We are a small builder of handling equipment. Our customers load machine tools and stack heavy parts, and each orders one machine for his own cell.
We need a floor-standing, three-axis gantry manipulator that we can build to order.

1. It carries 800 kg, gripper included, at its tool face.
2. Usable travel between the limit switches is at least 3.5 m along the cell, 1.7 m across it and 1.65 m vertically. The tool face comes down to 850 mm above the floor.
3. It travels at 800 mm/s along and across, and lifts at 280 mm/s. It returns to a taught place within 0.1 mm with the same load.
4. It stands within 3.7 x 5.8 m, cabinet and floor leads excepted, in a hall with 6.4 m of headroom. Trucks need 2.25 m clear under its long sides.
5. Our grippers bolt on with eight M16, at 26 and 86 mm either side of centre in two rows 52 mm apart. They locate on a 12 mm and a 10 mm pin, 172 mm apart on the centre line.
6. It is anchored to concrete that may be 15 mm out of level.
7. The supply is three-phase, 380 V, for 7.5 kW of motors.
8. The load stays up when the power fails. An axis that overruns at full speed and load is stopped without wrecking the machine. The lift can be secured mechanically for service.
9. Site cranes lift 1 t, and no piece may be longer than 5.5 m.
10. The air carries dust and oil mist. The customer's fence keeps people out.
11. We build forty a year. It is a mid-priced product: cost matters, but a stopped cell costs the customer more.
12. Our shop fabricates and machines steel and aluminium. It stocks inch sizes and cannot grind gear teeth.

## Design

**What the load asks of each axis**

I start from the 800 kg and work upwards. I estimate 160 kg for a vertical ram with its rails and rack, 150 kg for the carriage and 560 kg for the bridge. The lift then holds 960 x 9.81 = 9.4 kN, and 1 m/s² adds 1 kN, so I want about 11 kN of continuous thrust. Across, 1,110 kg moves; along, 1,670 kg.

The worst case is sideways. With the ram right down, the tool face hangs 2.4 m below the lowest guide block. A hard stop there loads guides, ram and bridge far more than the weight does.

**Two girders, with the ram between them**

A single girder with the ram on its side is cheaper, but it is always twisted by the offset load. I use two 152 mm square tubes, 500 mm apart, with the ram midway, so both carry the same. Each takes 5.45 kN over 2,940 mm: 4.0 kN m on a section modulus of 291 cm³ gives 14 MPa and 0.6 mm of sag.

The bridge runs on two side beams of 203 x 152 mm tube, 5,000 mm long, each on two columns. Turned on edge, that tube would be 1.58 times as stiff. But rail seat and rack seat side by side take 149 mm, and the narrow face has only 120 mm of flat. So the beam lies flat, and I accept the sag. With the carriage at one side, 12.1 kN at mid-span gives 12,100 x 4,700³ / (48 x 206,000 x 28.5 x 10⁶) = 4.5 mm with pinned ends. It repeats for the same load and place, so taught points hold; points calculated from a drawing need a correction.

The columns are 203 mm square tube. Welded portals would be stiffer but awkward to ship, so each beam sits on its columns with four M12 and two dowels per joint. Each foot stands between nuts on eight M20 studs. It can go up 43 mm and down nearly 6 mm, enough for a floor 15 mm out.

**One motor for both long tracks**

Two synchronised motors would save the cross shaft, but a fault in one would skew the bridge. I take one 2 kW servo on a 10:1 right-angle gearbox at the bridge's middle, with two equal 35 mm half shafts. Equal lengths twist equally under equal load: 29 N m over 1,228 mm gives 0.09 mm at the pinion.

The pinions are module 3 with 20 teeth. 0.92 x 10 x 6.4 N m on a 30 mm radius gives 1.96 kN, or about 1 m/s² at full load after friction and the rotor's inertia. At 800 mm/s the motor turns at 2,550 rpm of its 3,000. The cross axis uses the same servo, ratio and tooth size for 2.0 kN.

**The lift**

A ball screw would need over 2 m of screw and its own protection from dirt. A rack on the ram uses the same kind of drive as the other axes. A counterweight would relieve the motor, but the bridge would have to carry and brake it. I leave it out and let the motor hold the load.

A 3.5 kW servo of 11.1 N m works through 50:1. The pinion must be large enough for 280 mm/s at 60 rpm, so over 44.6 mm in radius, and small enough for 11 kN from 516 N m, so under 46.9 mm. At module 4 only 23 teeth fit: 46 mm and 11.2 kN. The drive is limited to the reducer's 650 N m, which is 14.1 kN. Static load at the motor is 9,420 x 0.046 / 50 = 8.7 N m; the 30 N m spring brake holds over three times that.

The ram is a 120 mm box, welded from four laser-cut walls. Slots in three of them save about 20 kg and give a service bolt something to enter. Across the cell, the drive's peak of 5.9 kN can brake the load at 5.3 m/s². That is 4.3 kN on a 2.4 m arm, about 80 MPa in the slotted section. At an ordinary 1 m/s² the tool swings at least 2 mm and must settle before it places a part.

In that hard stop the lowest pair of blocks sees about 12 kN each sideways, too much to leave to M6 screws. So the rails are pushed against a land milled on the ram. The left blocks sit against a shoulder in the front plate, and the right ones against a steel gib ground to fit.

**Straight seats on welded steel**

At forty a year, patterns for castings don't pay. Frame, bridge and ram are sawn tube and laser-cut plate in S235, welded together. Side beams, bridge and ram are then stress relieved and straightened to within 2.5 mm. Rail and rack seats carry 3.6 mm of stock and are milled afterwards in one set-up per weldment, then tapped. That gives true seats without having to weld accurately.

The carriage is bolted from milled 6061 plates, mostly 20 mm thick, because it needs many accurate faces and little weight. Its cheeks reach over both bridge rails, so the load passes down them and hardly bends the flat plates. Pinions are 16MnCr5, hobbed and case-hardened. As we can't grind the teeth, I allow 0.06 mm of backlash and make the Y and Z drives adjustable for mesh.

I buy rails, blocks, ground racks, reducers, servos, couplings, pillow blocks and absorbers. Wipers on the blocks, sealed bearings and felt oilers on the meshes are there against the dirt.

**Leads, assembly and service**

Each servo has a power and an encoder lead. Nine normally closed switches give home and both limits. For commissioning the leads hang to the floor; beams, bridge, rear plate and drop stop are tapped for the energy chains that come with the installation.

On site the columns are plumbed and the beams bolted on. The long-axis blocks go singly onto their rails, a ground shoe is screwed down on each pair, and the bridge is lowered onto the shoes and held by eight M12. The saddle follows, then the housing with its ram, lowered through the saddle's window. For service, an M20 bolt in the housing is wound into a ram slot.

**Check against the brief**

1. Payload: met on paper; 9.4 kN to hold against 11.2 kN continuous.
2. Travel: met. Buffer to buffer is 4,153, 2,086 and 1,984 mm; between limits, 3,933, 1,906 and 1,844 mm. The lower limit trips with the tool face at 772 mm.
3. Speed: met, the lift at 2,910 rpm. Repeatability of 0.1 mm: to be tested, approaching from one side, because of backlash and ram sway.
4. Space: met. About 3.29 x 5.15 m, 5.79 m high with the ram raised, 2.5 m under the beams and 2.4 m beside the columns at their gussets.
5. Gripper pattern: met; eight M16 at 26 and 86 mm in rows 52 mm apart, with 12 and 10 mm pin holes 172 mm apart.
6. Floor: level met, with 43 mm of lift for 15 mm. The six anchors per foot have still to be worked out for an overrun and the customer's concrete.
7. Supply: met; 2 + 2 + 3.5 = 7.5 kW.
8. Power failure: met; the brake holds the load, but nothing catches the ram if a pinion or reducer breaks, so the fence is essential. Before anyone goes under the ram, even to change a gripper, the service bolt must be wound in and the ram lowered onto it. Overrun: not met yet, as ram and guide blocks have still to be worked out for it, and still to be tested. With the motors' rotors, I estimate 580 J along on two absorbers, 400 J across on one, and 780 J down on two. With 12.1 of 16.4 kN on one side, a long-axis absorber meets 428 J. I use only 45 of the 50 mm stroke, so with a fifth more for my estimates each needs a rating of 1.2 x 428 x 50 / 45 = 571 J. An M33 absorber for repeated strokes has only 425 J. All eight are therefore made for emergency stops, with 620 J in the same body, which fits the 55 mm between rack seat and guide blocks. A drive that still pushes would add up to 14.1 kN x 45 mm = 635 J, so each limit cuts its drive's torque at once, and the lift's brake drops. The controller ends every programmed move short of the limits, so that only a fault reaches them. Upward, the weight then stops the load. Without the 424 J that it adds on the way down, 356 J are left: 1.2 x 356 J / 9.42 kN = 45 mm, and 30 ms of switching adds 8 mm. The limit trips 60 mm before the buffer. An empty ram is too light for that: its brake must close within 0.17 s of the limit, as the polyurethane buffer can't stop it alone. Downward, the torque goes 35 mm before the absorbers, and until the brake closes the weight adds up to 9.42 kN x 35 mm = 330 J. The two absorbers would then need 1.2 x 1,110 / 2 x 50 / 45 = 740 J each, more than they have. So with the full load the brake must close within 0.1 s of the lower limit. Both closing times are still to be tested. Service lock: met; 9.42 kN, 8 mm from its block, bends the M20 bolt to about 160 MPa, against 640 for class 8.8. The bolt is 3.55 m up, so reaching it takes a platform, which isn't in the model yet.
9. Lifting: weight and length met; the bridge is the heaviest at about 560 kg, and the longest piece is 5.0 m. Hook room is to be checked: lowering the ram through the saddle takes its top to 6.1 m, under 6.4 m of headroom. If the crane can't do that, the ram has to go in from below, before its drop stop is fitted.
10. Dirt: to be tested. The long racks have their teeth upward and no covers; if they clog, covers must be added.
11. Cost: not costed. Nor is the life of guides, racks and reducers worked out, on which stoppages depend; both must be done before release.
12. Shop: stock and teeth met; steel plate and tube are inch sizes, and no tooth is ground in-house. Whether the shop can stress relieve 5 m weldments and mill them in one set-up, or must send them out, is still to be asked.

The small ram guides also stay open. An unramped stop with the full load right down may exceed their static rating, so they must be inspected after one. In an overrun the absorbers brake at 0.8² / (2 x 0.045) = 7.1 m/s², which takes the ram's 80 MPa to 107, and the load's swing can nearly double that; blocks and ram must be worked out for it before release, and a larger block size would widen the housing. The model doesn't have this yet: its ram and blocks are not worked out for that load.

design.py (build123d, millimetres) builds the pieces and their assembly, and ends with product, the parts list, where each made piece names the folder of its shop programs. Its other words: bodies: what moves as one, the first standing still; joins: how the copies of a body hold; joints: a tree, each at 0 in the pose drawn; stops: copies that meet at the end of a range; couples: gears, screws, belts and cables; followers: pushed along until they touch; cables: drawn only; order: each copy with the way it comes from, and how far; show: about six seconds of the product at work; stands: false if it is held, hung or bolted down; mounted: what a wall, door or bench holds; beside: lies by the product; carries: the load of its use; yearly: how many are made in a year; spec: the ratings, loads, sizes and flows of such a product; drives: what moves each axis; tools: tool points with their payload; tolerances: datums, sizes and fits that matter, by piece. Part 1 of 4:

FILE: design.py
"""Heavy-load gantry manipulator, 800 kg: two portals, a twin-girder bridge (X), a carriage (Y) and a ram (Z), each on rack and pinion."""
from functools import cache
from math import acos, cos, degrees, pi, radians, sin, tan

from build123d import *


# ---- Stock and standard holes
INCH = 25.4
PLATE, THIN, WALL = 0.75 * INCH, 0.5 * INCH, 0.5 * INCH  # 20 and 12 mm plate and tube wall in inch stock
TUBE, SMALL_TUBE, TUBE_R = 8 * INCH, 6 * INCH, 16  # 200 and 150 mm tube in inch stock
GRIND = 0.4
# Side beams, bridge and ram are stress relieved and straightened to within 2.5 after welding; their seats are then milled in one set-up
SEAT_STOCK = INCH / 8 + GRIND
GROUND, SEAT_W = THIN - GRIND, 2 * INCH
SEAT_T = GROUND
POST_W, POST_T = 1.75 * INCH, 1.5 * INCH  # flat bar for blocks and posts
ALU, ALU_THIN, ALU_THICK = 20, 15, 25
PITCH = {5: 0.8, 6: 1, 8: 1.25, 10: 1.5, 12: 1.75, 14: 2, 16: 2, 20: 2.5}
TAP_DRILL = {5: 4.2, 6: 5, 8: 6.8, 10: 8.5, 12: 10.2, 14: 12, 16: 14, 20: 17.5}
CLEARANCE = {5: 5.5, 6: 6.6, 8: 9, 10: 11, 12: 13.5, 16: 17.5, 20: 22}
COUNTERBORE = {6: (11, 7), 8: (15, 9), 10: (18, 11)}
REAM_STOCK, REAM_SHORT = 0.2, 0.5
EDGE_BREAK = 0.4  # at 45 degrees, on the open cut edges of the steel pieces that are too large to tumble
HEAD = {5: (8.5, 4), 6: (10, 5), 8: (13, 6), 10: (16, 8), 12: (18, 10), 14: (21, 12), 16: (24, 14), 20: (30, 17)}  # ISO 4762: head, key
WASHER = {8: (8.4, 16, 1.6), 10: (10.5, 20, 2), 12: (13, 24, 2.5), 14: (15, 28, 2.5)}  # ISO 7089
LOCK_WASHER = {5: (5.3, 10, 0.6), 8: (8.4, 15, 0.8)}  # DIN 6798 A, pressed flat
NUT_H, THIN_NUT_H = 18, 10  # ISO 4032 and ISO 4035, M20
UP, DOWN, LEFT, RIGHT, FRONT, BACK = (0, 0, 1), (0, 0, -1), (-1, 0, 0), (1, 0, 0), (0, -1, 0), (0, 1, 0)
STANDING = (Align.CENTER, Align.CENTER, Align.MIN)
HANGING = (Align.CENTER, Align.CENTER, Align.MAX)


def row(count, pitch, middle=0):
    return [middle + (k - (count - 1) / 2) * pitch for k in range(count)]


def grid(xs, ys):
    return [(x, y) for x in xs for y in ys]


def corners(wide, deep, x=0, y=0):
    return grid(row(2, wide, x), row(2, deep, y))


def on(z, points):
    return [(x, y, z) for x, y in points]


# ---- Pose
BRIDGE_Y, RAM_X = 15, 533

# ---- Columns
SPAN, COLUMN_PITCH, BEAM_Z = 2850, 4700, 2500
FLOOR_PLATE, FOOT_PLATE, HEAD_PLATE, PLATE_R = 440, 350, 300, 10
ANCHOR_D, ANCHOR_HOLES = 18, grid(row(3, 200), row(2, 400))
STUDS, STUD_L, STUD_TOP = [p for p in grid(row(3, 150), row(3, 150)) if any(p)], 130, 133
VENT_D = 60  # also in the foot plates
COLUMN_L = 2390
COLUMN_Z = BEAM_Z - 2 * PLATE - COLUMN_L
FOOT_Z = COLUMN_Z - PLATE
COLUMN_END_HOLES = [(x, -TUBE / 2, z) for x, z in corners(150, 120, y=1925)]
COLUMN_SIDE_HOLES = {way: [(way[0] * TUBE / 2, y, z) for y, z in corners(80, 150, y=2240)] for way in (LEFT, RIGHT)}
RIB_W, RIB_H, RIB_PITCH, GUSSET, TOE, SNIPE = 55, 250, 150, 46, 4, 8
RIB_SLOT_AT, RIB_SLOT_W, RIB_SLOT_L = (22, 62), 14, 56
COLUMN_EARTH = (0, TUBE / 2, 300)
HEAD_HOLE_X = 128
HEAD_SCREWS, HEAD_DOWELS, HEAD_JACKS = corners(2 * HEAD_HOLE_X, 200), grid(row(2, 2 * HEAD_HOLE_X), [0]), corners(2 * HEAD_HOLE_X, 250)
BEAM_GUSSET_Y = 128

# ---- Side beams
BEAM_L = COLUMN_PITCH + HEAD_PLATE
BEAM_TOP = BEAM_Z + SMALL_TUBE
X_RAIL_X = 1470
BEAM_TRAY_HOLES = [(TUBE / 2, y, z) for y, z in grid(row(8, 600), row(2, 70))]  # for the X energy chain's tray

# ---- Guides: HIWIN-pattern rails, HGR35 with HGW35HC blocks and HGR25 with HGH25CA blocks
RAIL35 = [(17, 0), (17, 7), (12.5, 11.5), (12.5, 17), (17, 21), (17, 25), (13, 29)]
RAIL25 = [(11.5, 0), (11.5, 6), (8.5, 9), (8.5, 13), (11.5, 16), (11.5, 19), (8.5, 22)]
RAIL35_GRIP, RAIL25_GRIP, GUIDE_PLAY = 17, 13, 0.05
BLOCK35_H, BLOCK35_L, BLOCK35_W, BLOCK35_BODY, BLOCK35_FLANGE, BLOCK35_GAP, WIPER35 = 48, 106, 100, 66, 18, 7.5, 16
BLOCK25_H, BLOCK25_L, BLOCK25_W, BLOCK25_GAP, WIPER25 = 40, 58, 48, 5.5, 13
WIPER25_BACK = 0.5  # the end caps stand back from the block's ground flanks
BLOCK35_HOLES, BLOCK25_HOLES = corners(62, 82), corners(35, 35)
NIPPLE_D, NIPPLE_L, NIPPLE_DROP, ELBOW_OUT, RETURN_D = 7, 8, 8, 10, 6
X_RAIL_HOLES, Y_RAIL_HOLES, Z_RAIL_HOLES = row(61, 80), row(33, 80), row(45, 60)
X_RAIL_L, Y_RAIL_L, Z_RAIL_L = 4880, 2640, 2670

# ---- Racks and pinions: 20 degrees; ground racks 29 wide, module 3 on X and Y and module 4 on the lift
# Racks are set from their rail with a dial, and their joints with a mounting rack. The screws of one length hold twice the peak thrust by friction;
# the racks' own pin holes stay free, to be drilled through on site once the frame is levelled.
PRESSURE_ANGLE, BACKLASH = 20, 0.06  # pinion flanks hobbed and hardened instead of ground
RACK_W, RACK_END_GAP, RACK_PIN_D, RACK_PIN_END = 29, 0.1, 7.7, 30
X_RACK = dict(module=3, high=29, hole=9, lengths=5, teeth=106, screws=8)
Y_RACK = dict(module=3, high=29, hole=9, lengths=3, teeth=84, screws=6)
Z_RACK = dict(module=4, high=39, hole=12, lengths=1, teeth=188, screws=19)
SMALL_TEETH, Z_TEETH, FACE_W, HUB_L, LEAD_IN = 20, 23, 32, 32, 1
PINION_L, HUB_HOLE_Z = FACE_W + HUB_L, FACE_W + HUB_L / 2
SMALL_MODULE, Z_MODULE = X_RACK["module"], Z_RACK["module"]
SMALL_R, Z_PINION_R = SMALL_MODULE * SMALL_TEETH / 2, Z_MODULE * Z_TEETH / 2
SMALL_HUB_D, Z_HUB_D = 52, 64
Y_BORE, Y_KEY_W, Y_KEY_TOP = 32, 10, 19  # DIN 6885 key 10 x 8
END_WASHER_D, END_WASHER_T, END_THREAD, SHAFT_SHORT = 45, 5, 28, 2  # on a DIN 332 M12 centre hole
Z_BORE, Z_KEY_W, Z_KEY_TOP = 40, 12, 23  # DIN 6885 key 12 x 8
KEY_ROOM, SHAFT_PLAY = 0.3, 0.03


def pitch_line(rack):
    return rack["high"] - rack["module"]


def rack_length(rack):
    return rack["teeth"] * pi * rack["module"]


def run_length(rack):
    return rack["lengths"] * rack_length(rack)


def rack_screws(rack):
    """Along lengths laid end to end, from the middle of the run."""
    return row(rack["lengths"] * rack["screws"], rack_length(rack) / rack["screws"])


X_RACK_SEAT_W, X_RACK_SEAT_H, X_RACK_FACE, X_RACK_LIFT = PLATE - GRIND, INCH, 1346, 4
X_RACK_Z = BEAM_TOP + X_RACK_LIFT

# ---- Stops and switches
STOP_W, STOP_L, STOP_H, STOP_WALL = 100, 2 * INCH, 2.75 * INCH, 0.5 * INCH  # stock angle
STOP_SCREWS = grid(row(2, 60), [32])
BUFFER_D, BUFFER_L, BUFFER_STUD, BUFFER_Z, LIFT_BUFFER_Z = 25, 25, 10, 56, 42  # the lift, six times as strong, takes the lower hole
STOP_BUFFER_HOLES, STOP_SPARE_HOLES = [(0, 0, z) for z in (BUFFER_Z, LIFT_BUFFER_Z)], [(x, 0, 51) for x in row(2, 20)]
# Hydraulic absorbers stop a loaded axis that runs on at full speed; the buffers only end the stroke. Energy with the rotor, and rating for emergency stops:
# X 580 J on 2 x 620, up to 428 J of it on one; Y 400 J on 620; Z 780 J on 2 x 620
ABSORBER_D, ABSORBER_PITCH, ABSORBER_L, ABSORBER_STROKE, ABSORBER_USED = 33, 1.5, 125, 50, 45
PLUNGER_D, PLUNGER_HEAD_D, PLUNGER_HEAD_L, PISTON_D, PISTON_L, PISTON_IN = 10, 25, 14, 20, 10, 60
LOCK_RING_D, LOCK_RING_T, ABSORBER_NOSE, ABSORBER_EDGE = 40, 6.5, 30, 22
ABSORBER_BACK = ABSORBER_STROKE + PLUNGER_HEAD_L - ABSORBER_USED  # from the striker at the stroke's end to the absorber's body
X_ABSORBER_H, Y_POST_L, STRIKER_L, STRIKER_LIFT = 36, 178, 150, 23
PAD_SCREWS = [(x, y - STOP_L / 2) for x, y in STOP_SCREWS]
FLAG, FLAG_L, FLAG_SCREWS = 0.75 * INCH, 130, grid(row(2, 100), [0])  # switch flags
SWITCH_L, SWITCH_THREAD, SWITCH_GAP = 78, 72, 2  # M12 x 1 proximity switches
BOX_L, BOX_W, BOX_H, BOX_SCREWS, BOX_PORTS, PORT_H = 160, 50, 20, grid(row(2, 146), [0]), grid(row(4, 30), row(2, 24)), 22
POWER_D, SIGNAL_D, SWITCH_LEAD_D, OIL_D = 9, 7, 4, 4
CLIP_W, CLIP_T, CLIP_REACH = 10, 1.5, 12  # P-clips for the switch boxes' trunks
EARTH_D, LUG_D, LUG_T, LUG_L = 4, 10, 1, 22  # bonding wires and their ring lugs
FELT_D, FELT_T, FELT_PRESS, FELT_CUP, FELT_STEM = 30, 9, 0.2, 3, 44  # felt pads oil the four meshes

# ---- Bridge
GIRDER_Y, BRIDGE_L = 250, 3080
GIRDER_L, BRIDGE_W = BRIDGE_L - 2 * THIN, 2 * GIRDER_Y + SMALL_TUBE
SHOE_Z = BEAM_TOP + SEAT_T + BLOCK35_H
SHOE_TOP = SHOE_Z + GROUND
GIRDER_Z = SHOE_TOP + GROUND
GIRDER_TOP = GIRDER_Z + SMALL_TUBE
SHOE_IN, SHOE_OUT, SHOE_FRONT, SHOE_REAR, SHOE_TAB_IN, SHOE_TAB_W = 53, 75, 360, 335, 158, 250  # from the rail and the bridge's middle
SHOE_SCREWS = [(across, y + along) for y in row(2, 2 * GIRDER_Y) for along, across in BLOCK35_HOLES]
FOOT_W, FOOT_L, FOOT_TONGUE_W, FOOT_TONGUE_L, FOOT_SCREWS, FOOT_RELIEF_D = 140, 140, 100, 62, grid(row(2, 72), [-105]), 20  # under each girder end
FOOT_RELIEFS = [(across, along) for along, across in BLOCK35_HOLES]
SHOE_FOOT_SCREWS = [(x, side * (GIRDER_Y + y)) for side in (-1, 1) for x, y in FOOT_SCREWS]
GIRDER_IN = GIRDER_Y - SMALL_TUBE / 2
X_SWITCH_IN, X_SWITCHES = 78, (-110, -80, 80)  # home and the two limits
SHOE_OILER = (X_RACK_FACE - RACK_W / 2 - X_RAIL_X, 0)
SHOE_FINE_HOLES = grid([-X_SWITCH_IN], X_SWITCHES) + [SHOE_OILER]
SHOE_BOX_SCREWS = [(across, along) for along, across in BOX_SCREWS]
Y_RAIL_X, Y_STOP_PITCH = -95, 2670
Y_RAIL_Z = GIRDER_TOP + SEAT_T
Y_RACK_X, Y_RACK_SEAT_W, Y_RACK_SEAT_H, Y_RACK_SEAT_HOLE = -215, 1.5 * INCH, INCH - GRIND, 8  # the seat stands 3 back from the pinion's tips
Y_SWITCH_Y, Y_SWITCHES, Y_FLAG_Y = 192, (-345, -315, -200), 198  # home and the two limits
GIRDER_CLIPS = {BACK: [(x, SMALL_TUBE / 2, 90) for x in row(4, 360, -740)], DOWN: [(-74, 0, 0)]}
GIRDER_EARTH = (130, -48, SMALL_TUBE)
GIRDER_TRAY_HOLES = [(x, SMALL_TUBE / 2, z) for x, z in grid(row(5, 600), row(2, 70, SMALL_TUBE / 2))]  # for the Y energy chain's tray
WALL_CHAIN_HOLES = corners(80, 70)  # for the X chain's moving end

# ---- Cross shaft
SHAFT_D, SHAFT_START, SHAFT_L, SHAFT_PIN, SHAFT_PIN_L = 1.375 * INCH, 119, 1228, 10, 50  # 35 mm in inch stock
SHAFT_Z = X_RACK_Z + pitch_line(X_RACK) + SMALL_R
PILLOW_H, PILLOW_L, PILLOW_W, PILLOW_FOOT, PILLOW_D, PILLOW_BOLTS = 47.6, 167, 48, 18, 92, grid([0], row(2, 127))  # UCP207
INSERT_D, INSERT_L, INSERT_SCREW_Z = 48, 43, 20
SHAFT_OUT = ALU_THICK + PILLOW_H
SHAFT_Y = -BRIDGE_W / 2 - SHAFT_OUT
BRACKET_X, BRACKET_W, BRACKET_H, BRACKET_DROP, BRACKET_SCREWS = (-1190, -355, 355, 1190), 100, 240, 92, corners(70, 80, y=90)
GEARBOX_PLATE_W, GEARBOX_PLATE_H, GEARBOX_PLATE_DROP, GEARBOX_PLATE_SCREWS = 220, 230, 60, corners(180, 80, y=100)
GEARBOX_NOTCH, GEARBOX_SCREWS = (136, 34), corners(90, 90)
GEARBOX = 2 * (SHAFT_OUT - ALU_THIN)
GEARBOX_TOP, GEARBOX_NECK, GEARBOX_RING, GEARBOX_COVER, GEARBOX_SHAFT = 85, 108, 32, 10, 115
COUPLING_X, COUPLING_D, COUPLING_L, COUPLING_HUB_D, COUPLING_HUB_L = 117, 62, 52, 56, 17
GIRDER_SCREWS = {10: [(at + x, -SMALL_TUBE / 2, SHAFT_Z - GIRDER_Z + y) for at in BRACKET_X for x, y in BRACKET_SCREWS],
                 12: [(x, -SMALL_TUBE / 2, SHAFT_Z - GIRDER_Z + y) for x, y in GEARBOX_PLATE_SCREWS]}

# ---- Servos and reducers
SERVO = dict(side=130, flange=14, body=140, pilot=110, circle=145, screw=8, shaft=22, shaft_l=55, cap=100)  # 130 frame
LIFT_SERVO = dict(side=180, flange=18, body=185, pilot=114.3, circle=200, screw=12, shaft=35, shaft_l=79, cap=110)
SERVO_CAP_L, SERVO_PILOT_L, SOCKET_D, SOCKET_L, SOCKET_BACK, PLUG_OUT, PLUG_TAIL = 36, 4, 23, 10, 24, 26, 42
ADAPTER_L, RING_D = 37, 112
Y_NOSE_D, Y_NOSE_L, Y_RING_L, Y_PILOT, Y_REDUCER_SCREWS = 120, 20, 48, 90, corners(108 * cos(pi / 4), 108 * cos(pi / 4))
Z_REDUCER, Z_NOSE_L, Z_RING_L, Z_NECK_L, Z_PILOT, Z_PILOT_L, Z_REDUCER_SCREWS = 142, 25, 100, 52, 130, 8, corners(165 * cos(pi / 4), 165 * cos(pi / 4))
X_RATIO, Y_RATIO, Z_RATIO = 10, 10, 50
SERVO_TORQUE, LIFT_TORQUE, PEAK_FACTOR, Z_REDUCER_TORQUE = 6.4, 11.1, 2.95, 650  # N m
STRAP_Z, STRAP_W, STRAP_T = 60, 8, 1.5
SERVO_EARTH_Z, SERVO_EARTH_DEPTH = 30, 10
X_GRIP, X_LOOP, Y_GRIP = (-70, -70, 8.2), (-70, -97, 17), (-72.5, -72.5, 12.2)  # eyes of the lead straps: x, y, radius

# ---- Carriage
SADDLE_Z = Y_RAIL_Z + BLOCK35_H
SADDLE_LEFT, BASE_W, SADDLE_D, SMALL_R_CORNER = -356, 356, 610, 3
SADDLE_W, SADDLE_X = BASE_W / 2 - SADDLE_LEFT, (BASE_W / 2 + SADDLE_LEFT) / 2
Y_BLOCKS = grid(row(3, 185, SADDLE_X), row(2, 2 * GIRDER_Y))
SADDLE_BLOCK_SCREWS = [(x + along, y + across) for x, y in Y_BLOCKS for along, across in BLOCK35_HOLES]
SADDLE_WINDOW, BASE_WINDOW, WINDOW_R = (0, -24, 232, 228), (-14, 0, 164, 174), 10  # x, y, wide, deep
BASE_SCREWS, BASE_DOWELS = grid(row(2, 314), row(4, 185)), [(-157, -30), (157, 30)]
Y_PINION_AT, PINION_HOLE_D, ADJUST = (-298, -137), 80, 4
Y_RACK_BACK = Y_PINION_AT[1] - SMALL_R - pitch_line(Y_RACK)
SADDLE_CLIP, SADDLE_EARTH, SADDLE_OILER = (-272, 100), (-240, 25), (-209, Y_RACK_BACK + Y_RACK["high"] + FELT_D / 2 - FELT_PRESS)
SADDLE_FINE_HOLES = grid(Y_SWITCHES, [Y_SWITCH_Y]) + [SADDLE_OILER]
Y_PLATE_W, Y_PLATE_D, Y_PLATE_SCREWS = 116, 230, corners(88, 200)
SADDLE_PLATE_SCREWS = [(Y_PINION_AT[0] + x, Y_PINION_AT[1] + y) for x, y in Y_PLATE_SCREWS]
HOUSING_Z, HOUSING_W, HOUSING_H, CHEEK_FOOT = SADDLE_Z + 2 * ALU, 232, 665, 590
RAM = 120
HOUSING_IN = RAM / 2 + BLOCK25_H
CHEEK_TOP = 2 * (HOUSING_IN + ALU)
Z_RAIL_PITCH, Z_BLOCK_MID = 75, 332
Z_BLOCKS = grid(row(2, Z_RAIL_PITCH), row(3, 255, Z_BLOCK_MID))
FRONT_BLOCK_SCREWS = [(x + a, y + b) for x, y in Z_BLOCKS for a, b in BLOCK25_HOLES]
BLOCK_SEAT_ROOM, BLOCK_SEAT_DEPTH = 2, 4
GIB_L, GIB_W, GIB_T, GIB_SCREWS = 580, 0.625 * INCH - GRIND, 0.25 * INCH, grid(row(4, 130), [0])
BLOCK_FLANK_X = (Z_RAIL_PITCH + BLOCK25_W) / 2
# Each groove from edge to edge: the left blocks are pushed against their outer shoulder, the right ones against the gib that lies along theirs
BLOCK_SEATS = [(-BLOCK_FLANK_X, BLOCK25_W + BLOCK_SEAT_ROOM - BLOCK_FLANK_X), (BLOCK_FLANK_X - BLOCK25_W - BLOCK_SEAT_ROOM / 2, BLOCK_FLANK_X + GIB_W)]
OIL_WINDOW, OIL_WINDOW_R, OILER_Y = (0, 225, 100, 92), 7, 150
OILER_W, OILER_H, OILER_T, OILER_SCREWS, OILER_OUTLETS, OUTLET_L = 116, 34, 20, grid(row(2, 102), [0]), row(6, 15), 16
Z_SWITCH_X, Z_SWITCHES, REAR_BOX_Y = 35, (115, 145, 260), 380  # home and the two limits
REAR_BOX_SCREWS = [(across, REAR_BOX_Y + along) for along, across in BOX_SCREWS]
CHEEK_SCREW_Y = row(5, 145, 330)
CHEEK_SCREWS = grid(row(2, CHEEK_TOP - ALU), CHEEK_SCREW_Y)
CHEEK_DOWEL_Y, CHEEK_DOWEL_DEPTH = row(2, 435, 330), 24  # they tie the front plate to the cheeks and keep the ram plumb
CHEEK_FOOT_SCREWS, WALL_FOOT_SCREWS = row(4, 150), row(2, 160)
BASE_WALL_SCREWS = grid(row(2, HOUSING_W + ALU), CHEEK_FOOT_SCREWS) + grid(WALL_FOOT_SCREWS, row(2, CHEEK_TOP - ALU))
Z_RACK_BACK, Z_PINION_H = -44, 415
Z_PINION_Y = Z_RACK_BACK + pitch_line(Z_RACK) + Z_PINION_R
CHEEK_WINDOWS, CHEEK_WINDOW_D, CHEEK_TOP_WINDOW, CHEEK_TOP_WINDOW_D = grid([0], (105, 260)), 80, (0, 600), 60
Z_PINION_HOLE_D, MESH_WINDOW_D = 106, 86
CHEEK_HOLE_D, CHEEK_HOLE_IN = 25, 38
CHEEK_HOLES = [(side * (CHEEK_FOOT / 2 - (CHEEK_FOOT - CHEEK_TOP) / 2 * h / HOUSING_H - CHEEK_HOLE_IN), h) for side in (-1, 1) for h in row(4, 110, 265)]
Z_PLATE_W, Z_PLATE_H, Z_PLATE_SCREWS = 170, 260, corners(140, 226)
Z_PLATE_DOWELS, Z_PLATE_DOWEL_D, DOWEL_SLOT_PLAY, JACK_L = grid([60], row(2, 176)), 12, 0.1, 20
Z_PLATE_JACKS = [(Z_PLATE_W / 2, y, ALU / 2) for _, y in Z_PLATE_DOWELS]
CHEEK_PLATE_SCREWS, CHEEK_PLATE_DOWELS = ([(x - Z_PINION_Y, y + Z_PINION_H) for x, y in holes] for holes in (Z_PLATE_SCREWS, Z_PLATE_DOWELS))
Z_PINION_GAP = 1.5
REAR_OILER, CHEEK_EARTH = (RAM / 2 + Z_PINION_GAP + FACE_W / 2, Z_PINION_H), (-160, 375)
REAR_FINE_HOLES = grid([-Z_SWITCH_X], Z_SWITCHES) + [REAR_OILER]
REAR_CHAIN_HOLES = grid(row(2, 140), (60, 620))  # for the ends of the Y and Z energy chains
LOCK_Y, LOCK_L, LOCK_SCREWS = 560, 100, grid([0], row(2, 70))  # service lock
LOCK_BOLT_L, LOCK_BOLT_FLATS, LOCK_BOLT_HEAD = 100, 30, 12.5  # ISO 4017 M20
REAR_LOCK_SCREWS = [(x, LOCK_Y + y) for x, y in LOCK_SCREWS]

# ---- Ram: four laser-cut walls welded into a box instead of a milled tube; the seams lie in bevels and are dressed flush
TOOL_Z, RAM_L, RAM_FLARE, RAM_FLARE_H, ROOT_FACE = 1972, 2950, 212, 50, 5
RAM_Z, RAM_SIDE_W, RAM_SIDE_Y = TOOL_Z + PLATE, RAM - THIN - GROUND, -GRIND / 2
RAM_SLOT_W, RAM_SLOT_L, RAM_SLOTS = 40, 64, grid([0], row(28, 100, 1485))
Z_RAIL_MID, Z_RACK_MID, Z_STOP_LOW, Z_STOP_HIGH = 1600, RAM_L + RACK_END_GAP - run_length(Z_RACK) / 2, 250, RAM_L + PLATE
RAM_RAIL_SCREWS = grid(row(2, Z_RAIL_PITCH), [Z_RAIL_MID + y for y in Z_RAIL_HOLES])
RAM_LAND_W, RAM_LAND_L, RAM_LAND_H = Z_RAIL_PITCH - 2 * RAIL25[0][0], 2650, 3  # between the rails, which are pushed against it
RAM_STOP_SCREWS = [(x, Z_STOP_LOW - y) for x, y in STOP_SCREWS]
RAM_RACK_SCREWS = [(RAM_SIDE_Y - Z_RACK_BACK - Z_RACK["hole"], Z_RACK_MID + x) for x in rack_screws(Z_RACK)]
RAM_CAP, DROP_STOP_SCREWS = 104, corners(52, 52)
DROP_STOP_W, DROP_STOP_D, DROP_STOP_FLAT, DROP_STOP_CHAIN_HOLES = 320, 260, 70, grid(row(2, 50), [105])
DROP_STOP_ABSORBERS = grid(row(2, HOUSING_W + ALU), [0])
FLANGE_W, FLANGE_D = 220, 130
TOOL_SCREWS, TOOL_DOWELS = corners(172, 52) + corners(52, 52), {12: (-86, 0), 10: (86, 0)}  # eight M16; two unlike H7 holes, so a tool fits one way only

# ---- Connector to the cabinet
HOOD_AT, HOOD_L, HOOD_W, HOOD_H, HOOD_GLAND_D, HOOD_GLAND_L = (-1750, -2960), 132, 96, 90, 60, 25

X_STOP_Y = BEAM_L / 2 - STOP_L
X_RANGE = [-X_STOP_Y + BUFFER_L + SHOE_FRONT - BRIDGE_Y, X_STOP_Y - BUFFER_L - SHOE_REAR - BRIDGE_Y]
Y_RANGE = [Y_RAIL_X - Y_STOP_PITCH / 2 + BUFFER_L - SADDLE_LEFT - RAM_X, Y_RAIL_X + Y_STOP_PITCH / 2 - BUFFER_L - BASE_W / 2 - RAM_X]
Z_RANGE = [HOUSING_Z + HOUSING_H + BUFFER_L - RAM_Z - Z_STOP_HIGH, HOUSING_Z - ALU - RAM_Z - Z_STOP_LOW - BUFFER_L]

# ---- Switch flags: a limit trips a set distance before its buffer, to take the torque off before any absorber is met, and home 30 before the first limit
# The two limits of an axis stand further apart than that distance, so that a flag never opens both and the axis can always be driven off it
X_BRAKING, Y_BRAKING, Z_BRAKING_UP, Z_BRAKING_DOWN = 110, 90, 60, 80  # upward, with the torque off, the load's weight stops it in 54


def flag_middles(origin, switches, stroke, braking, far_braking=None):
    lead, far_lead = braking - FLAG_L / 2, (far_braking or braking) - FLAG_L / 2
    return round(origin + switches[1] + stroke[0] + lead), round(origin + switches[2] + stroke[1] - far_lead)


X_FLAGS, Y_FLAGS = flag_middles(BRIDGE_Y, X_SWITCHES, X_RANGE, X_BRAKING), flag_middles(RAM_X, Y_SWITCHES, Y_RANGE, Y_BRAKING)
Z_FLAGS = flag_middles(HOUSING_Z - RAM_Z, Z_SWITCHES, (-Z_RANGE[1], -Z_RANGE[0]), Z_BRAKING_UP, Z_BRAKING_DOWN)
BEAM_FLAG_SCREWS = [(X_RAIL_X - X_SWITCH_IN - SPAN / 2, x - y) for y in X_FLAGS for x, _ in FLAG_SCREWS]
GIRDER_FLAG_SCREWS = [(middle + x, Y_FLAG_Y - GIRDER_Y) for middle in Y_FLAGS for x, _ in FLAG_SCREWS]
RAM_FLAG_SCREWS = [(-Z_SWITCH_X, middle + x) for middle in Z_FLAGS for x, _ in FLAG_SCREWS]


# ======== Features
def frame(origin, z=UP, x=None):
    return Plane(origin, x_dir=x, z_dir=z).location


def spots(points, facing=UP):
    return Locations(*[frame(p, facing) for p in points])


def drilled(points, d, depth, facing=UP):
    with spots(points, facing):
        Cylinder(d / 2, depth, align=HANGING, mode=Mode.SUBTRACT)


def tapped(points, size, depth, facing=UP, blind=False):
    drilled(points, size, depth, facing)
    if blind:
        drilled(points, TAP_DRILL[size], depth + 3 * PITCH[size], facing)


def reamed_blind(points, d, depth, facing=UP):
    """The drill and its point go a little deeper than the reamer."""
    core = d - REAM_STOCK
    drilled(points, d, depth, facing)
    drilled(points, core, depth + REAM_SHORT, facing)
    with spots([Vector(p) - Vector(facing) * (depth + REAM_SHORT) for p in points], facing):
        Cone(0, core / 2, 0.3 * core, align=HANGING, mode=Mode.SUBTRACT)


def counterbored(points, size, depth, facing=UP):
    drilled(points, CLEARANCE[size], depth, facing)
    drilled(points, *COUNTERBORE[size], facing)


def window(x, y, wide, deep, radius):
    with Locations((x, y)):
        RectangleRounded(wide, deep, radius, mode=Mode.SUBTRACT)


def break_edges(plate):
    """The outline and the openings of a plain plate, on both faces."""
    chamfer(plate.edges().filter_by(Plane.XY), EDGE_BREAK)


def tube_section(wide, high):
    with BuildSketch() as section:
        RectangleRounded(wide, high, TUBE_R)
        RectangleRounded(wide - 2 * WALL, high - 2 * WALL, TUBE_R - WALL, mode=Mode.SUBTRACT)
    return section.sketch


def rail_section(half, play=0):
    with BuildSketch() as section:
        Polygon(*half, *[(-y, z) for y, z in reversed(half)], align=None)
        if play:
            offset(amount=play, kind=Kind.INTERSECTION)
    return Plane.YZ * section.sketch


def gear_section(module, teeth):
    """Involute teeth with rounded roots; the first tooth lies on +x."""
    pitch_r, alpha = module * teeth / 2, radians(PRESSURE_ANGLE)
    base_r, tip_r, root_r = pitch_r * cos(alpha), pitch_r + module, pitch_r - 1.25 * module

    def half_angle(r):
        a = acos(min(base_r / r, 1))
        return (pi * module / 2 - BACKLASH) / (2 * pitch_r) + tan(alpha) - alpha - tan(a) + a

    def point(r, angle):
        return r * cos(angle), r * sin(angle)

    knee_r = root_r + 0.4 * module
    flank = [(r, half_angle(r)) for r in row(6, (tip_r - knee_r) / 5, (tip_r + knee_r) / 2)]
    toe = flank[0][1] + 0.3 * module / root_r
    with BuildSketch() as section:
        with BuildLine():
            for k in range(teeth):
                a = 2 * pi * k / teeth
                for side in (-1, 1):
                    Spline(*[point(r, a + side * h) for r, h in flank])
                    RadiusArc(point(root_r, a + side * toe), point(knee_r, a + side * flank[0][1]), -side * 0.45 * module)
                ThreePointArc(point(tip_r, a - flank[-1][1]), point(tip_r, a), point(tip_r, a + flank[-1][1]))
                ThreePointArc(point(root_r, a + toe), point(root_r, a + pi / teeth), point(root_r, a + 2 * pi / teeth - toe))
        make_face()
    return section.sketch


# ======== Columns
@cache
def make_floor_plate():
    with BuildPart() as plate:
        with BuildSketch():
            RectangleRounded(FLOOR_PLATE, FLOOR_PLATE, PLATE_R)
        extrude(amount=PLATE)
        break_edges(plate)
        drilled(on(PLATE, ANCHOR_HOLES), ANCHOR_D, PLATE)
        tapped(on(PLATE, STUDS), 20, PLATE)
    return plate.part


@cache
def make_foot_plate():
    with BuildPart() as plate:
        with BuildSketch():
            RectangleRounded(FOOT_PLATE, FOOT_PLATE, PLATE_R)
            Circle(VENT_D / 2, mode=Mode.SUBTRACT)
        extrude(amount=PLATE)
        break_edges(plate)
        drilled(on(PLATE, STUDS), CLEARANCE[20], PLATE)
    return plate.part


@cache
def make_column_tube():
    with BuildPart() as tube:
        extrude(tube_section(TUBE, TUBE), amount=COLUMN_L)
        tapped(COLUMN_END_HOLES, 12, WALL, FRONT)
        for way, holes in COLUMN_SIDE_HOLES.items():
            tapped(holes, 10, WALL, way)
        tapped([COLUMN_EARTH], 8, WALL, BACK)
    return tube.part


def rib(wide, high, slotted=False):
    with BuildPart() as part:
        with BuildSketch():
            Polygon((SNIPE, 0), (wide, 0), (wide, TOE), (TOE, high), (0, high), (0, SNIPE), align=None)
            if slotted:
                with Locations(RIB_SLOT_AT):
                    SlotOverall(RIB_SLOT_L, RIB_SLOT_W, rotation=90, mode=Mode.SUBTRACT)
        extrude(amount=THIN)
    return part.part


@cache
def make_foot_rib():
    return rib(RIB_W, RIB_H, slotted=True)


@cache
def make_gusset():
    return rib(GUSSET, GUSSET)


@cache
def make_head_plate():
    with BuildPart() as plate:
        with BuildSketch():
            RectangleRounded(HEAD_PLATE, HEAD_PLATE, PLATE_R / 2)
        extrude(amount=PLATE)
        break_edges(plate)
        tapped(on(PLATE, HEAD_SCREWS), 12, PLATE)
        tapped(on(PLATE, HEAD_JACKS), 10, PLATE)
        drilled(on(PLATE, HEAD_DOWELS), 10, PLATE)
    return plate.part


# ======== Side beams
@cache
def make_beam_plate():
    with BuildPart() as plate:
        with BuildSketch():
            RectangleRounded(HEAD_PLATE, HEAD_PLATE, PLATE_R / 2)
        extrude(amount=PLATE)
        break_edges(plate)
        drilled(on(PLATE, HEAD_SCREWS), CLEARANCE[12], PLATE)
        drilled(on(PLATE, HEAD_DOWELS), 10, PLATE)
    return plate.part


@cache
def make_beam_tube():
    with BuildPart() as tube:
        extrude(Plane.XZ * tube_section(TUBE, SMALL_TUBE), amount=BEAM_L / 2 - THIN, both=True)
        tapped(on(SMALL_TUBE / 2, BEAM_FLAG_SCREWS), 6, WALL)
        tapped(BEAM_TRAY_HOLES, 8, WALL, RIGHT)
    return tube.part


@cache
def make_beam_cap():
    with BuildPart() as cap:
        with BuildSketch():
            RectangleRounded(TUBE, SMALL_TUBE, TUBE_R)
            Circle(VENT_D / 2, mode=Mode.SUBTRACT)
        extrude(amount=THIN)
        break_edges(cap)
    return cap.part


def seat(length, screws):
    with BuildPart() as bar:
        Box(length, SEAT_W, SEAT_T, align=STANDING)
        tapped(on(SEAT_T, screws), 8, SEAT_T)
    return bar.part


@cache
def make_x_rail_seat():
    return seat(X_RAIL_L, grid(X_RAIL_HOLES, [0]))


@cache
def make_y_rail_seat():
    return seat(Y_RAIL_L, grid(Y_RAIL_HOLES, [0]))


@cache
def make_stop_pad():
    return seat(STOP_W, PAD_SCREWS)


X_RACK_SEAT_HOLES = [(x, X_RACK_SEAT_W / 2, X_RACK_LIFT + X_RACK["hole"]) for x in rack_screws(X_RACK)]


@cache
def make_x_rack_seat():
    with BuildPart() as bar:
        Box(run_length(X_RACK), X_RACK_SEAT_W, X_RACK_SEAT_H, align=STANDING)
        chamfer([edge for end in bar.faces().filter_by(Axis.X) for edge in end.edges()], EDGE_BREAK)
        tapped(X_RACK_SEAT_HOLES, 8, X_RACK_SEAT_W, BACK)
    return bar.part


POST_HOLE = (0, -POST_T / 2, 0)


def absorber_post(long):
    """The absorber's axis is y, near the top end."""
    with BuildPart() as post:
        with Locations((0, 0, ABSORBER_EDGE)):
            Box(POST_W, POST_T, long, align=HANGING)
        tapped([POST_HOLE], ABSORBER_D, POST_T, FRONT)
    return post.part


@cache
def make_x_absorber_post():
    return absorber_post(X_ABSORBER_H + ABSORBER_EDGE)


# ======== Bridge
@cache
def make_front_girder():
    with BuildPart() as tube:
        extrude(Plane.YZ * Pos(0, SMALL_TUBE / 2) * tube_section(SMALL_TUBE, SMALL_TUBE), amount=GIRDER_L / 2, both=True)
        for size, holes in GIRDER_SCREWS.items():
            tapped(holes, size, WALL, FRONT)
        for way, holes in GIRDER_CLIPS.items():
            tapped(holes, 5, WALL, way)
        tapped([GIRDER_EARTH], 5, WALL)
    return tube.part


@cache
def make_rear_girder():
    with BuildPart() as tube:
        extrude(Plane.YZ * Pos(0, SMALL_TUBE / 2) * tube_section(SMALL_TUBE, SMALL_TUBE), amount=GIRDER_L / 2, both=True)
        tapped(on(SMALL_TUBE, GIRDER_FLAG_SCREWS), 6, WALL)
        tapped(GIRDER_TRAY_HOLES, 8, WALL, BACK)
    return tube.part


@cache
def make_bridge_wall():
    """Closes both girders and ties them together."""
    with BuildPart() as wall:
        with BuildSketch():
            RectangleRounded(BRIDGE_W, SMALL_TUBE, TUBE_R)
            with Locations(*grid(row(2, 2 * GIRDER_Y), [0])):
                Circle(VENT_D / 2, mode=Mode.SUBTRACT)  # vents
        extrude(amount=THIN)
        break_edges(wall)
        tapped(on(THIN, WALL_CHAIN_HOLES), 8, THIN)
    return wall.part


@cache
def make_bridge_shoe():
    """Ground on both faces and screwed down on two blocks that are already on their rail; turned over for the other end."""
    with BuildPart() as shoe:
        with BuildSketch() as outline:
            with Locations(((SHOE_OUT - SHOE_IN) / 2, (SHOE_REAR - SHOE_FRONT) / 2)):
                Rectangle(SHOE_IN + SHOE_OUT, SHOE_FRONT + SHOE_REAR)
            Rectangle(SHOE_TAB_IN, SHOE_TAB_W, align=(Align.MAX, Align.CENTER))
            fillet(outline.vertices(), PLATE_R / 2)
        extrude(amount=GROUND)
        break_edges(shoe)
        drilled(on(GROUND, SHOE_SCREWS), CLEARANCE[10], GROUND)
        tapped(on(GROUND, SHOE_FOOT_SCREWS), 12, GROUND)
        tapped(on(GROUND, SHOE_FINE_HOLES), 12, GROUND)  # M12 x 1
        tapped(on(GROUND, SHOE_BOX_SCREWS), 5, GROUND)
    return shoe.part


@cache
def make_bridge_foot():
    """Welded under a girder's end; its tongue is screwed to the shoe, and its holes clear the heads of the block's screws."""
    with BuildPart() as foot:
        with BuildSketch() as outline:
            Rectangle(FOOT_W, FOOT_L)
            Rectangle(FOOT_TONGUE_W, FOOT_L / 2 + FOOT_TONGUE_L, align=(Align.CENTER, Align.MAX))
            fillet(outline.vertices(), PLATE_R / 2)
        extrude(amount=GROUND)
        drilled(on(GROUND, FOOT_RELIEFS), FOOT_RELIEF_D, GROUND)
        drilled(on(GROUND, FOOT_SCREWS), CLEARANCE[12], GROUND)
    return foot.part


@cache
def make_x_striker():
    """Hangs from a girder's inner side and meets an absorber on the side beam."""
    with BuildPart() as bar:
        Box(POST_W, POST_T, STRIKER_L, align=STANDING)
    return bar.part


@cache
def make_y_absorber_post():
    return absorber_post(Y_POST_L)


Y_RACK_SEAT_HOLES = [(x, Y_RACK_SEAT_HOLE, Y_RACK_SEAT_H) for x in rack_screws(Y_RACK)]


@cache
def make_y_rack_seat():
    with BuildPart() as bar:
        Box(run_length(Y_RACK), Y_RACK_SEAT_W, Y_RACK_SEAT_H, align=STANDING)
        tapped(Y_RACK_SEAT_HOLES, 8, Y_RACK_SEAT_H)
    return bar.part


@cache
def make_bearing_bracket():
    with BuildPart() as plate:
        with BuildSketch():
            with Locations((0, BRACKET_H / 2 - BRACKET_DROP)):
                RectangleRounded(BRACKET_W, BRACKET_H, SMALL_R_CORNER)
        extrude(amount=ALU_THICK)
        counterbored(on(ALU_THICK, BRACKET_SCREWS), 10, ALU_THICK)
        tapped(on(ALU_THICK, PILLOW_BOLTS), 14, ALU_THICK)
    return plate.part


@cache
def make_gearbox_plate():
    with BuildPart() as plate:
        with BuildSketch():
            with Locations((0, GEARBOX_PLATE_H / 2 - GEARBOX_PLATE_DROP)):
                RectangleRounded(GEARBOX_PLATE_W, GEARBOX_PLATE_H, SMALL_R_CORNER)
            window(0, GEARBOX_PLATE_H - GEARBOX_PLATE_DROP, GEARBOX_NOTCH[0], 2 * GEARBOX_NOTCH[1], WINDOW_R)
        extrude(amount=ALU_THIN)
        drilled(on(ALU_THIN, GEARBOX_PLATE_SCREWS), CLEARANCE[12], ALU_THIN)
        counterbored(on(0, GEARBOX_SCREWS), 8, ALU_THIN, DOWN)
    return plate.part


SHAFT_PIN_AT = (SHAFT_D / 2, 0, HUB_HOLE_Z)


@cache
def make_half_shaft():
    """Ground and chromed bar, not hardened; the pinion sits at z = 0."""
    with BuildPart() as shaft:
        Cylinder(SHAFT_D / 2, SHAFT_L, align=STANDING)
        chamfer(shaft.edges().filter_by(GeomType.CIRCLE), LEAD_IN)
        drilled([SHAFT_PIN_AT], SHAFT_PIN, SHAFT_D, RIGHT)
    return shaft.part


def pinion(module, teeth, hub_d, bore, key=None, set_screw=False):
    with BuildPart() as gear:
        extrude(gear_section(module, teeth), amount=FACE_W)
        Cylinder(hub_d / 2, PINION_L, align=STANDING)
        chamfer(gear.edges().group_by(Axis.Z)[-1], LEAD_IN)
        Cylinder(bore / 2, PINION_L, align=STANDING, mode=Mode.SUBTRACT)
        chamfer([e for e in gear.edges().filter_by(GeomType.CIRCLE) if abs(e.radius - bore / 2) < 0.01], LEAD_IN)
        if key:
            Box(key[1] + KEY_ROOM, key[0], PINION_L, align=(Align.MIN, Align.CENTER, Align.MIN), mode=Mode.SUBTRACT)
        else:
            drilled([(hub_d / 2, 0, HUB_HOLE_Z)], SHAFT_PIN, hub_d, RIGHT)
        if set_screw:
            tapped([(hub_d / 2, 0, HUB_HOLE_Z)], 8, hub_d / 2, RIGHT)
    return gear.part


X_BORE = SHAFT_D + SHAFT_PLAY


@cache
def make_x_pinion():
    return pinion(SMALL_MODULE, SMALL_TEETH, SMALL_HUB_D, X_BORE)


@cache
def make_y_pinion():
    return pinion(SMALL_MODULE, SMALL_TEETH, SMALL_HUB_D, Y_BORE, (Y_KEY_W, Y_KEY_TOP))


@cache
def make_z_pinion():
    return pinion(Z_MODULE, Z_TEETH, Z_HUB_D, Z_BORE, (Z_KEY_W, Z_KEY_TOP), set_screw=True)


@cache
def make_stop_bracket():
    """The buffer stands on the face y = 0, toward -y."""
    with BuildPart() as bracket:
        with BuildSketch(Plane.YZ):
            Polygon((0, 0), (STOP_L, 0), (STOP_L, STOP_WALL), (STOP_WALL, STOP_WALL), (STOP_WALL, STOP_H), (0, STOP_H), align=None)
        extrude(amount=STOP_W / 2, both=True)
        drilled(on(STOP_WALL, STOP_SCREWS), CLEARANCE[8], STOP_WALL)
        tapped(STOP_BUFFER_HOLES, 6, STOP_WALL, FRONT)
        drilled(STOP_SPARE_HOLES, 4, STOP_WALL, FRONT)
    return bracket.part


@cache
def make_drop_stop():
    """Lies across the ram's cap, so that its screws are only pulled. Its absorbers land on the cheeks and end an overrun; the motor's brake holds the load."""
    with BuildPart() as plate:
        with BuildSketch() as outline:
            Rectangle(DROP_STOP_W, DROP_STOP_D)
            chamfer(outline.vertices(), (DROP_STOP_D - DROP_STOP_FLAT) / 2)
        extrude(amount=PLATE)
        break_edges(plate)
        drilled(on(PLATE, DROP_STOP_SCREWS), CLEARANCE[16], PLATE)
        tapped(on(PLATE, DROP_STOP_ABSORBERS), ABSORBER_D, PLATE)
        tapped(on(PLATE, DROP_STOP_CHAIN_HOLES), 8, PLATE)
    return plate.part


@cache
def make_switch_flag():
    with BuildPart() as flag:
        Box(FLAG_L, FLAG, FLAG, align=STANDING)
        counterbored(on(FLAG, FLAG_SCREWS), 6, FLAG)
    return flag.part


# ======== Carriage
EDGE_THREAD = 24


@cache
def make_saddle():
    with BuildPart() as plate:
        with BuildSketch():
            with Locations((SADDLE_X, 0)):
                RectangleRounded(SADDLE_W, SADDLE_D, SMALL_R_CORNER)
            window(*SADDLE_WINDOW, WINDOW_R)
            with Locations(Y_PINION_AT):
                Circle(PINION_HOLE_D / 2, mode=Mode.SUBTRACT)
        extrude(amount=ALU)
        counterbored(on(ALU, SADDLE_BLOCK_SCREWS), 10, ALU)
        tapped(on(ALU, BASE_SCREWS + SADDLE_PLATE_SCREWS), 10, ALU)
        tapped(on(ALU, SADDLE_FINE_HOLES), 12, ALU)  # M12 x 1
        tapped(on(ALU, [SADDLE_CLIP, SADDLE_EARTH]), 5, ALU)
        drilled(on(ALU, BASE_DOWELS), 8, ALU)
    return plate.part


@cache
def make_y_reducer_plate():
    """Its slots set the backlash."""
    with BuildPart() as plate:
        with BuildSketch():
            RectangleRounded(Y_PLATE_W, Y_PLATE_D, SMALL_R_CORNER)
            Circle(Y_PILOT / 2, mode=Mode.SUBTRACT)
            with Locations(*Y_PLATE_SCREWS):
                SlotCenterToCenter(ADJUST, CLEARANCE[10], rotation=90, mode=Mode.SUBTRACT)
        extrude(amount=ALU_THIN)
        counterbored(on(0, Y_REDUCER_SCREWS), 8, ALU_THIN, DOWN)
    return plate.part


@cache
def make_housing_base():
    with BuildPart() as plate:
        with BuildSketch():
            RectangleRounded(BASE_W, SADDLE_D, SMALL_R_CORNER)
            window(*BASE_WINDOW, WINDOW_R)
        extrude(amount=ALU)
        drilled(on(ALU, BASE_SCREWS), CLEARANCE[10], ALU)
        drilled(on(ALU, BASE_DOWELS), 8, ALU)
        counterbored(on(0, BASE_WALL_SCREWS), 10, ALU, DOWN)
    return plate.part


WALL_EDGE_HOLES = {way: [(way[0] * HOUSING_W / 2, y, ALU / 2) for y in CHEEK_SCREW_Y] for way in (LEFT, RIGHT)}
FRONT_DOWEL_HOLES = {way: [(way[0] * HOUSING_W / 2, y, ALU / 2) for y in CHEEK_DOWEL_Y] for way in (LEFT, RIGHT)}
WALL_FOOT_HOLES, CHEEK_FOOT_HOLES = ([(x, 0, ALU / 2) for x in xs] for xs in (WALL_FOOT_SCREWS, CHEEK_FOOT_SCREWS))
TOP_BUFFER_HOLE = (0, HOUSING_H, ALU / 2)
FRONT_OILER_SCREWS = [(x, OILER_Y + y) for x, y in OILER_SCREWS]
GIB_X = BLOCK_FLANK_X + GIB_W / 2
FRONT_GIB_HOLES = [(GIB_X, Z_BLOCK_MID + along, 0) for along, _ in GIB_SCREWS]


def wall_edge_holes():
    for way, holes in WALL_EDGE_HOLES.items():
        tapped(holes, 8, EDGE_THREAD, way, blind=True)
    tapped(WALL_FOOT_HOLES, 10, EDGE_THREAD, FRONT, blind=True)

@cache
def make_front_plate():
    """Carries the six Z blocks in two grooves, whose floor is z = 0."""
    with BuildPart() as plate:
        with BuildSketch(Plane.XY.offset(ALU)):
            Rectangle(HOUSING_W, HOUSING_H, align=(Align.CENTER, Align.MIN))
            window(*OIL_WINDOW, OIL_WINDOW_R)
        extrude(amount=-ALU - BLOCK_SEAT_DEPTH)
        for left, right in BLOCK_SEATS:
            with Locations((left, 0)):
                Box(right - left, HOUSING_H, BLOCK_SEAT_DEPTH, align=(Align.MIN, Align.MIN, Align.MAX), mode=Mode.SUBTRACT)
        counterbored(on(ALU, FRONT_BLOCK_SCREWS), 6, ALU)
        tapped(FRONT_GIB_HOLES, 5, EDGE_THREAD / 2, DOWN, blind=True)
        for way, holes in FRONT_DOWEL_HOLES.items():
            reamed_blind(holes, 10, CHEEK_DOWEL_DEPTH, way)
        tapped(on(ALU, FRONT_OILER_SCREWS), 6, ALU)
        wall_edge_holes()
        tapped([TOP_BUFFER_HOLE], 6, EDGE_THREAD / 2, BACK, blind=True)
    return plate.part


@cache
def make_block_gib():
    """Takes the right Z blocks' side load to their shoulder. It is ground to the width between the shoulders less that over the blocks on their ram."""
    with BuildPart() as gib:
        Box(GIB_L, GIB_W, GIB_T, align=STANDING)
        chamfer([edge for end in gib.faces().filter_by(Axis.X) for edge in end.edges()], EDGE_BREAK)
        drilled(on(GIB_T, GIB_SCREWS), CLEARANCE[5], GIB_T)
    return gib.part


@cache
def make_rear_plate():
    with BuildPart() as plate:
        with BuildSketch():
            Rectangle(HOUSING_W, HOUSING_H, align=(Align.CENTER, Align.MIN))
        extrude(amount=ALU)
        tapped(on(ALU, REAR_FINE_HOLES), 12, ALU)  # M12 x 1
        tapped(on(ALU, REAR_BOX_SCREWS), 5, ALU)
        tapped(on(ALU, REAR_CHAIN_HOLES), 8, ALU)
        drilled(on(ALU, REAR_LOCK_SCREWS), CLEARANCE[10], ALU)
        drilled([(0, LOCK_Y, ALU)], CLEARANCE[20], ALU)
        wall_edge_holes()
    return plate.part


@cache
def make_lock_block():
    """Guides the lock bolt close to the ram. Wound into one of the ram's slots, the bolt carries it while the lift's drive is off for service."""
    with BuildPart() as block:
        Box(POST_W, LOCK_L, POST_T, align=HANGING)
        tapped([(0, 0, 0)], 20, POST_T)
        tapped(on(0, LOCK_SCREWS), 10, POST_T)
    return block.part


def cheek_dowels(back):
    return grid([-back * (HOUSING_IN + ALU / 2)], CHEEK_DOWEL_Y)


def cheek(back, drive_side):
    """back: the sign of x toward the rear plate."""
    with BuildPart() as plate:
        with BuildSketch():
            Polygon((-CHEEK_FOOT / 2, 0), (CHEEK_FOOT / 2, 0), (CHEEK_TOP / 2, HOUSING_H), (-CHEEK_TOP / 2, HOUSING_H), align=None)
            for centres, d in ((CHEEK_WINDOWS, CHEEK_WINDOW_D), ([CHEEK_TOP_WINDOW], CHEEK_TOP_WINDOW_D), (CHEEK_HOLES, CHEEK_HOLE_D),
                               ([(back * Z_PINION_Y, Z_PINION_H)], Z_PINION_HOLE_D if drive_side else MESH_WINDOW_D)):
                with Locations(*centres):
                    Circle(d / 2, mode=Mode.SUBTRACT)
        extrude(amount=ALU)
        counterbored(on(ALU, CHEEK_SCREWS), 8, ALU)
        drilled(on(ALU, cheek_dowels(back)), 10, ALU)
        tapped(CHEEK_FOOT_HOLES, 10, EDGE_THREAD, FRONT, blind=True)
        if drive_side:
            tapped(on(ALU, CHEEK_PLATE_SCREWS), 10, ALU)
            drilled(on(ALU, CHEEK_PLATE_DOWELS), Z_PLATE_DOWEL_D, ALU)
            tapped(on(ALU, [CHEEK_EARTH]), 5, ALU)
    return plate.part


@cache
def make_left_cheek():
    return cheek(-1, True)


@cache
def make_right_cheek():
    return cheek(1, False)


@cache
def make_z_reducer_plate():
    """Slides on the cheek's two dowels, which carry the load. Two jack screws bear on them: they set the backlash and hold the pinion in mesh."""
    with BuildPart() as plate:
        with BuildSketch():
            RectangleRounded(Z_PLATE_W, Z_PLATE_H, SMALL_R_CORNER)
            Circle(Z_PILOT / 2, mode=Mode.SUBTRACT)
            with Locations(*Z_PLATE_SCREWS):
                SlotCenterToCenter(ADJUST, CLEARANCE[10], mode=Mode.SUBTRACT)
            with Locations(*Z_PLATE_DOWELS):
                SlotCenterToCenter(ADJUST, Z_PLATE_DOWEL_D + DOWEL_SLOT_PLAY, mode=Mode.SUBTRACT)
        extrude(amount=ALU)
        counterbored(on(0, Z_REDUCER_SCREWS), 10, ALU, DOWN)
        tapped(Z_PLATE_JACKS, 8, JACK_L, RIGHT)
    return plate.part


# ======== Ram: each wall has y along the ram and its outer face on top
def ram_wall(wide, foot, slotted=True):
    with BuildSketch() as wall:
        Rectangle(wide, RAM_L, align=(Align.CENTER, Align.MIN))
        if foot > wide:
            Polygon((-foot / 2, 0), (foot / 2, 0), (foot / 2, TOE), (wide / 2, RAM_FLARE_H), (-wide / 2, RAM_FLARE_H), (-foot / 2, TOE), align=None)
        if slotted:
            with Locations(*RAM_SLOTS):
                SlotOverall(RAM_SLOT_L, RAM_SLOT_W, rotation=90, mode=Mode.SUBTRACT)
    return wall.sketch


@cache
def make_ram_front():
    """Its face is milled after welding, for the rails; the land that is left between them takes their side load."""
    with BuildPart() as wall:
        extrude(ram_wall(RAM, RAM_FLARE, slotted=False), amount=GROUND)
        break_edges(wall)
        with Locations((0, Z_RAIL_MID, GROUND)):
            Box(RAM_LAND_W, RAM_LAND_L, RAM_LAND_H, align=STANDING)
        with BuildSketch():
            with Locations(*RAM_SLOTS):
                SlotOverall(RAM_SLOT_L, RAM_SLOT_W, rotation=90)
        extrude(amount=GROUND + RAM_LAND_H, mode=Mode.SUBTRACT)
        chamfer(wall.edges(Select.LAST).filter_by(Plane.XY), EDGE_BREAK)
        tapped(on(GROUND, RAM_RAIL_SCREWS), 6, GROUND)
        tapped(on(GROUND, RAM_STOP_SCREWS), 8, GROUND)
    return wall.part


@cache
def make_ram_back():
    with BuildPart() as wall:
        extrude(ram_wall(RAM, RAM_FLARE), amount=THIN)
        break_edges(wall)
        tapped(on(THIN, RAM_FLAG_SCREWS), 6, THIN)
    return wall.part


def long_edges(wall):
    return wall.faces().sort_by(Axis.Z)[-1].outer_wire().edges().filter_by(Axis.Y)


@cache
def make_ram_side():
    with BuildPart() as wall:
        extrude(ram_wall(RAM_SIDE_W, RAM_SIDE_W), amount=THIN)
        chamfer([edge for face in wall.faces().filter_by(Axis.Z) for slot in face.inner_wires() for edge in slot.edges()], EDGE_BREAK)
        chamfer(long_edges(wall), THIN - ROOT_FACE)  # weld bevels
    return wall.part


@cache
def make_ram_rack_side():
    """Its face is milled in one set-up with the front."""
    with BuildPart() as wall:
        extrude(ram_wall(RAM_SIDE_W, RAM_SIDE_W, slotted=False), amount=GROUND)  # left whole under the rack
        chamfer(long_edges(wall), GROUND - ROOT_FACE)  # weld bevels
        tapped(on(GROUND, RAM_RACK_SCREWS), 8, GROUND)
    return wall.part
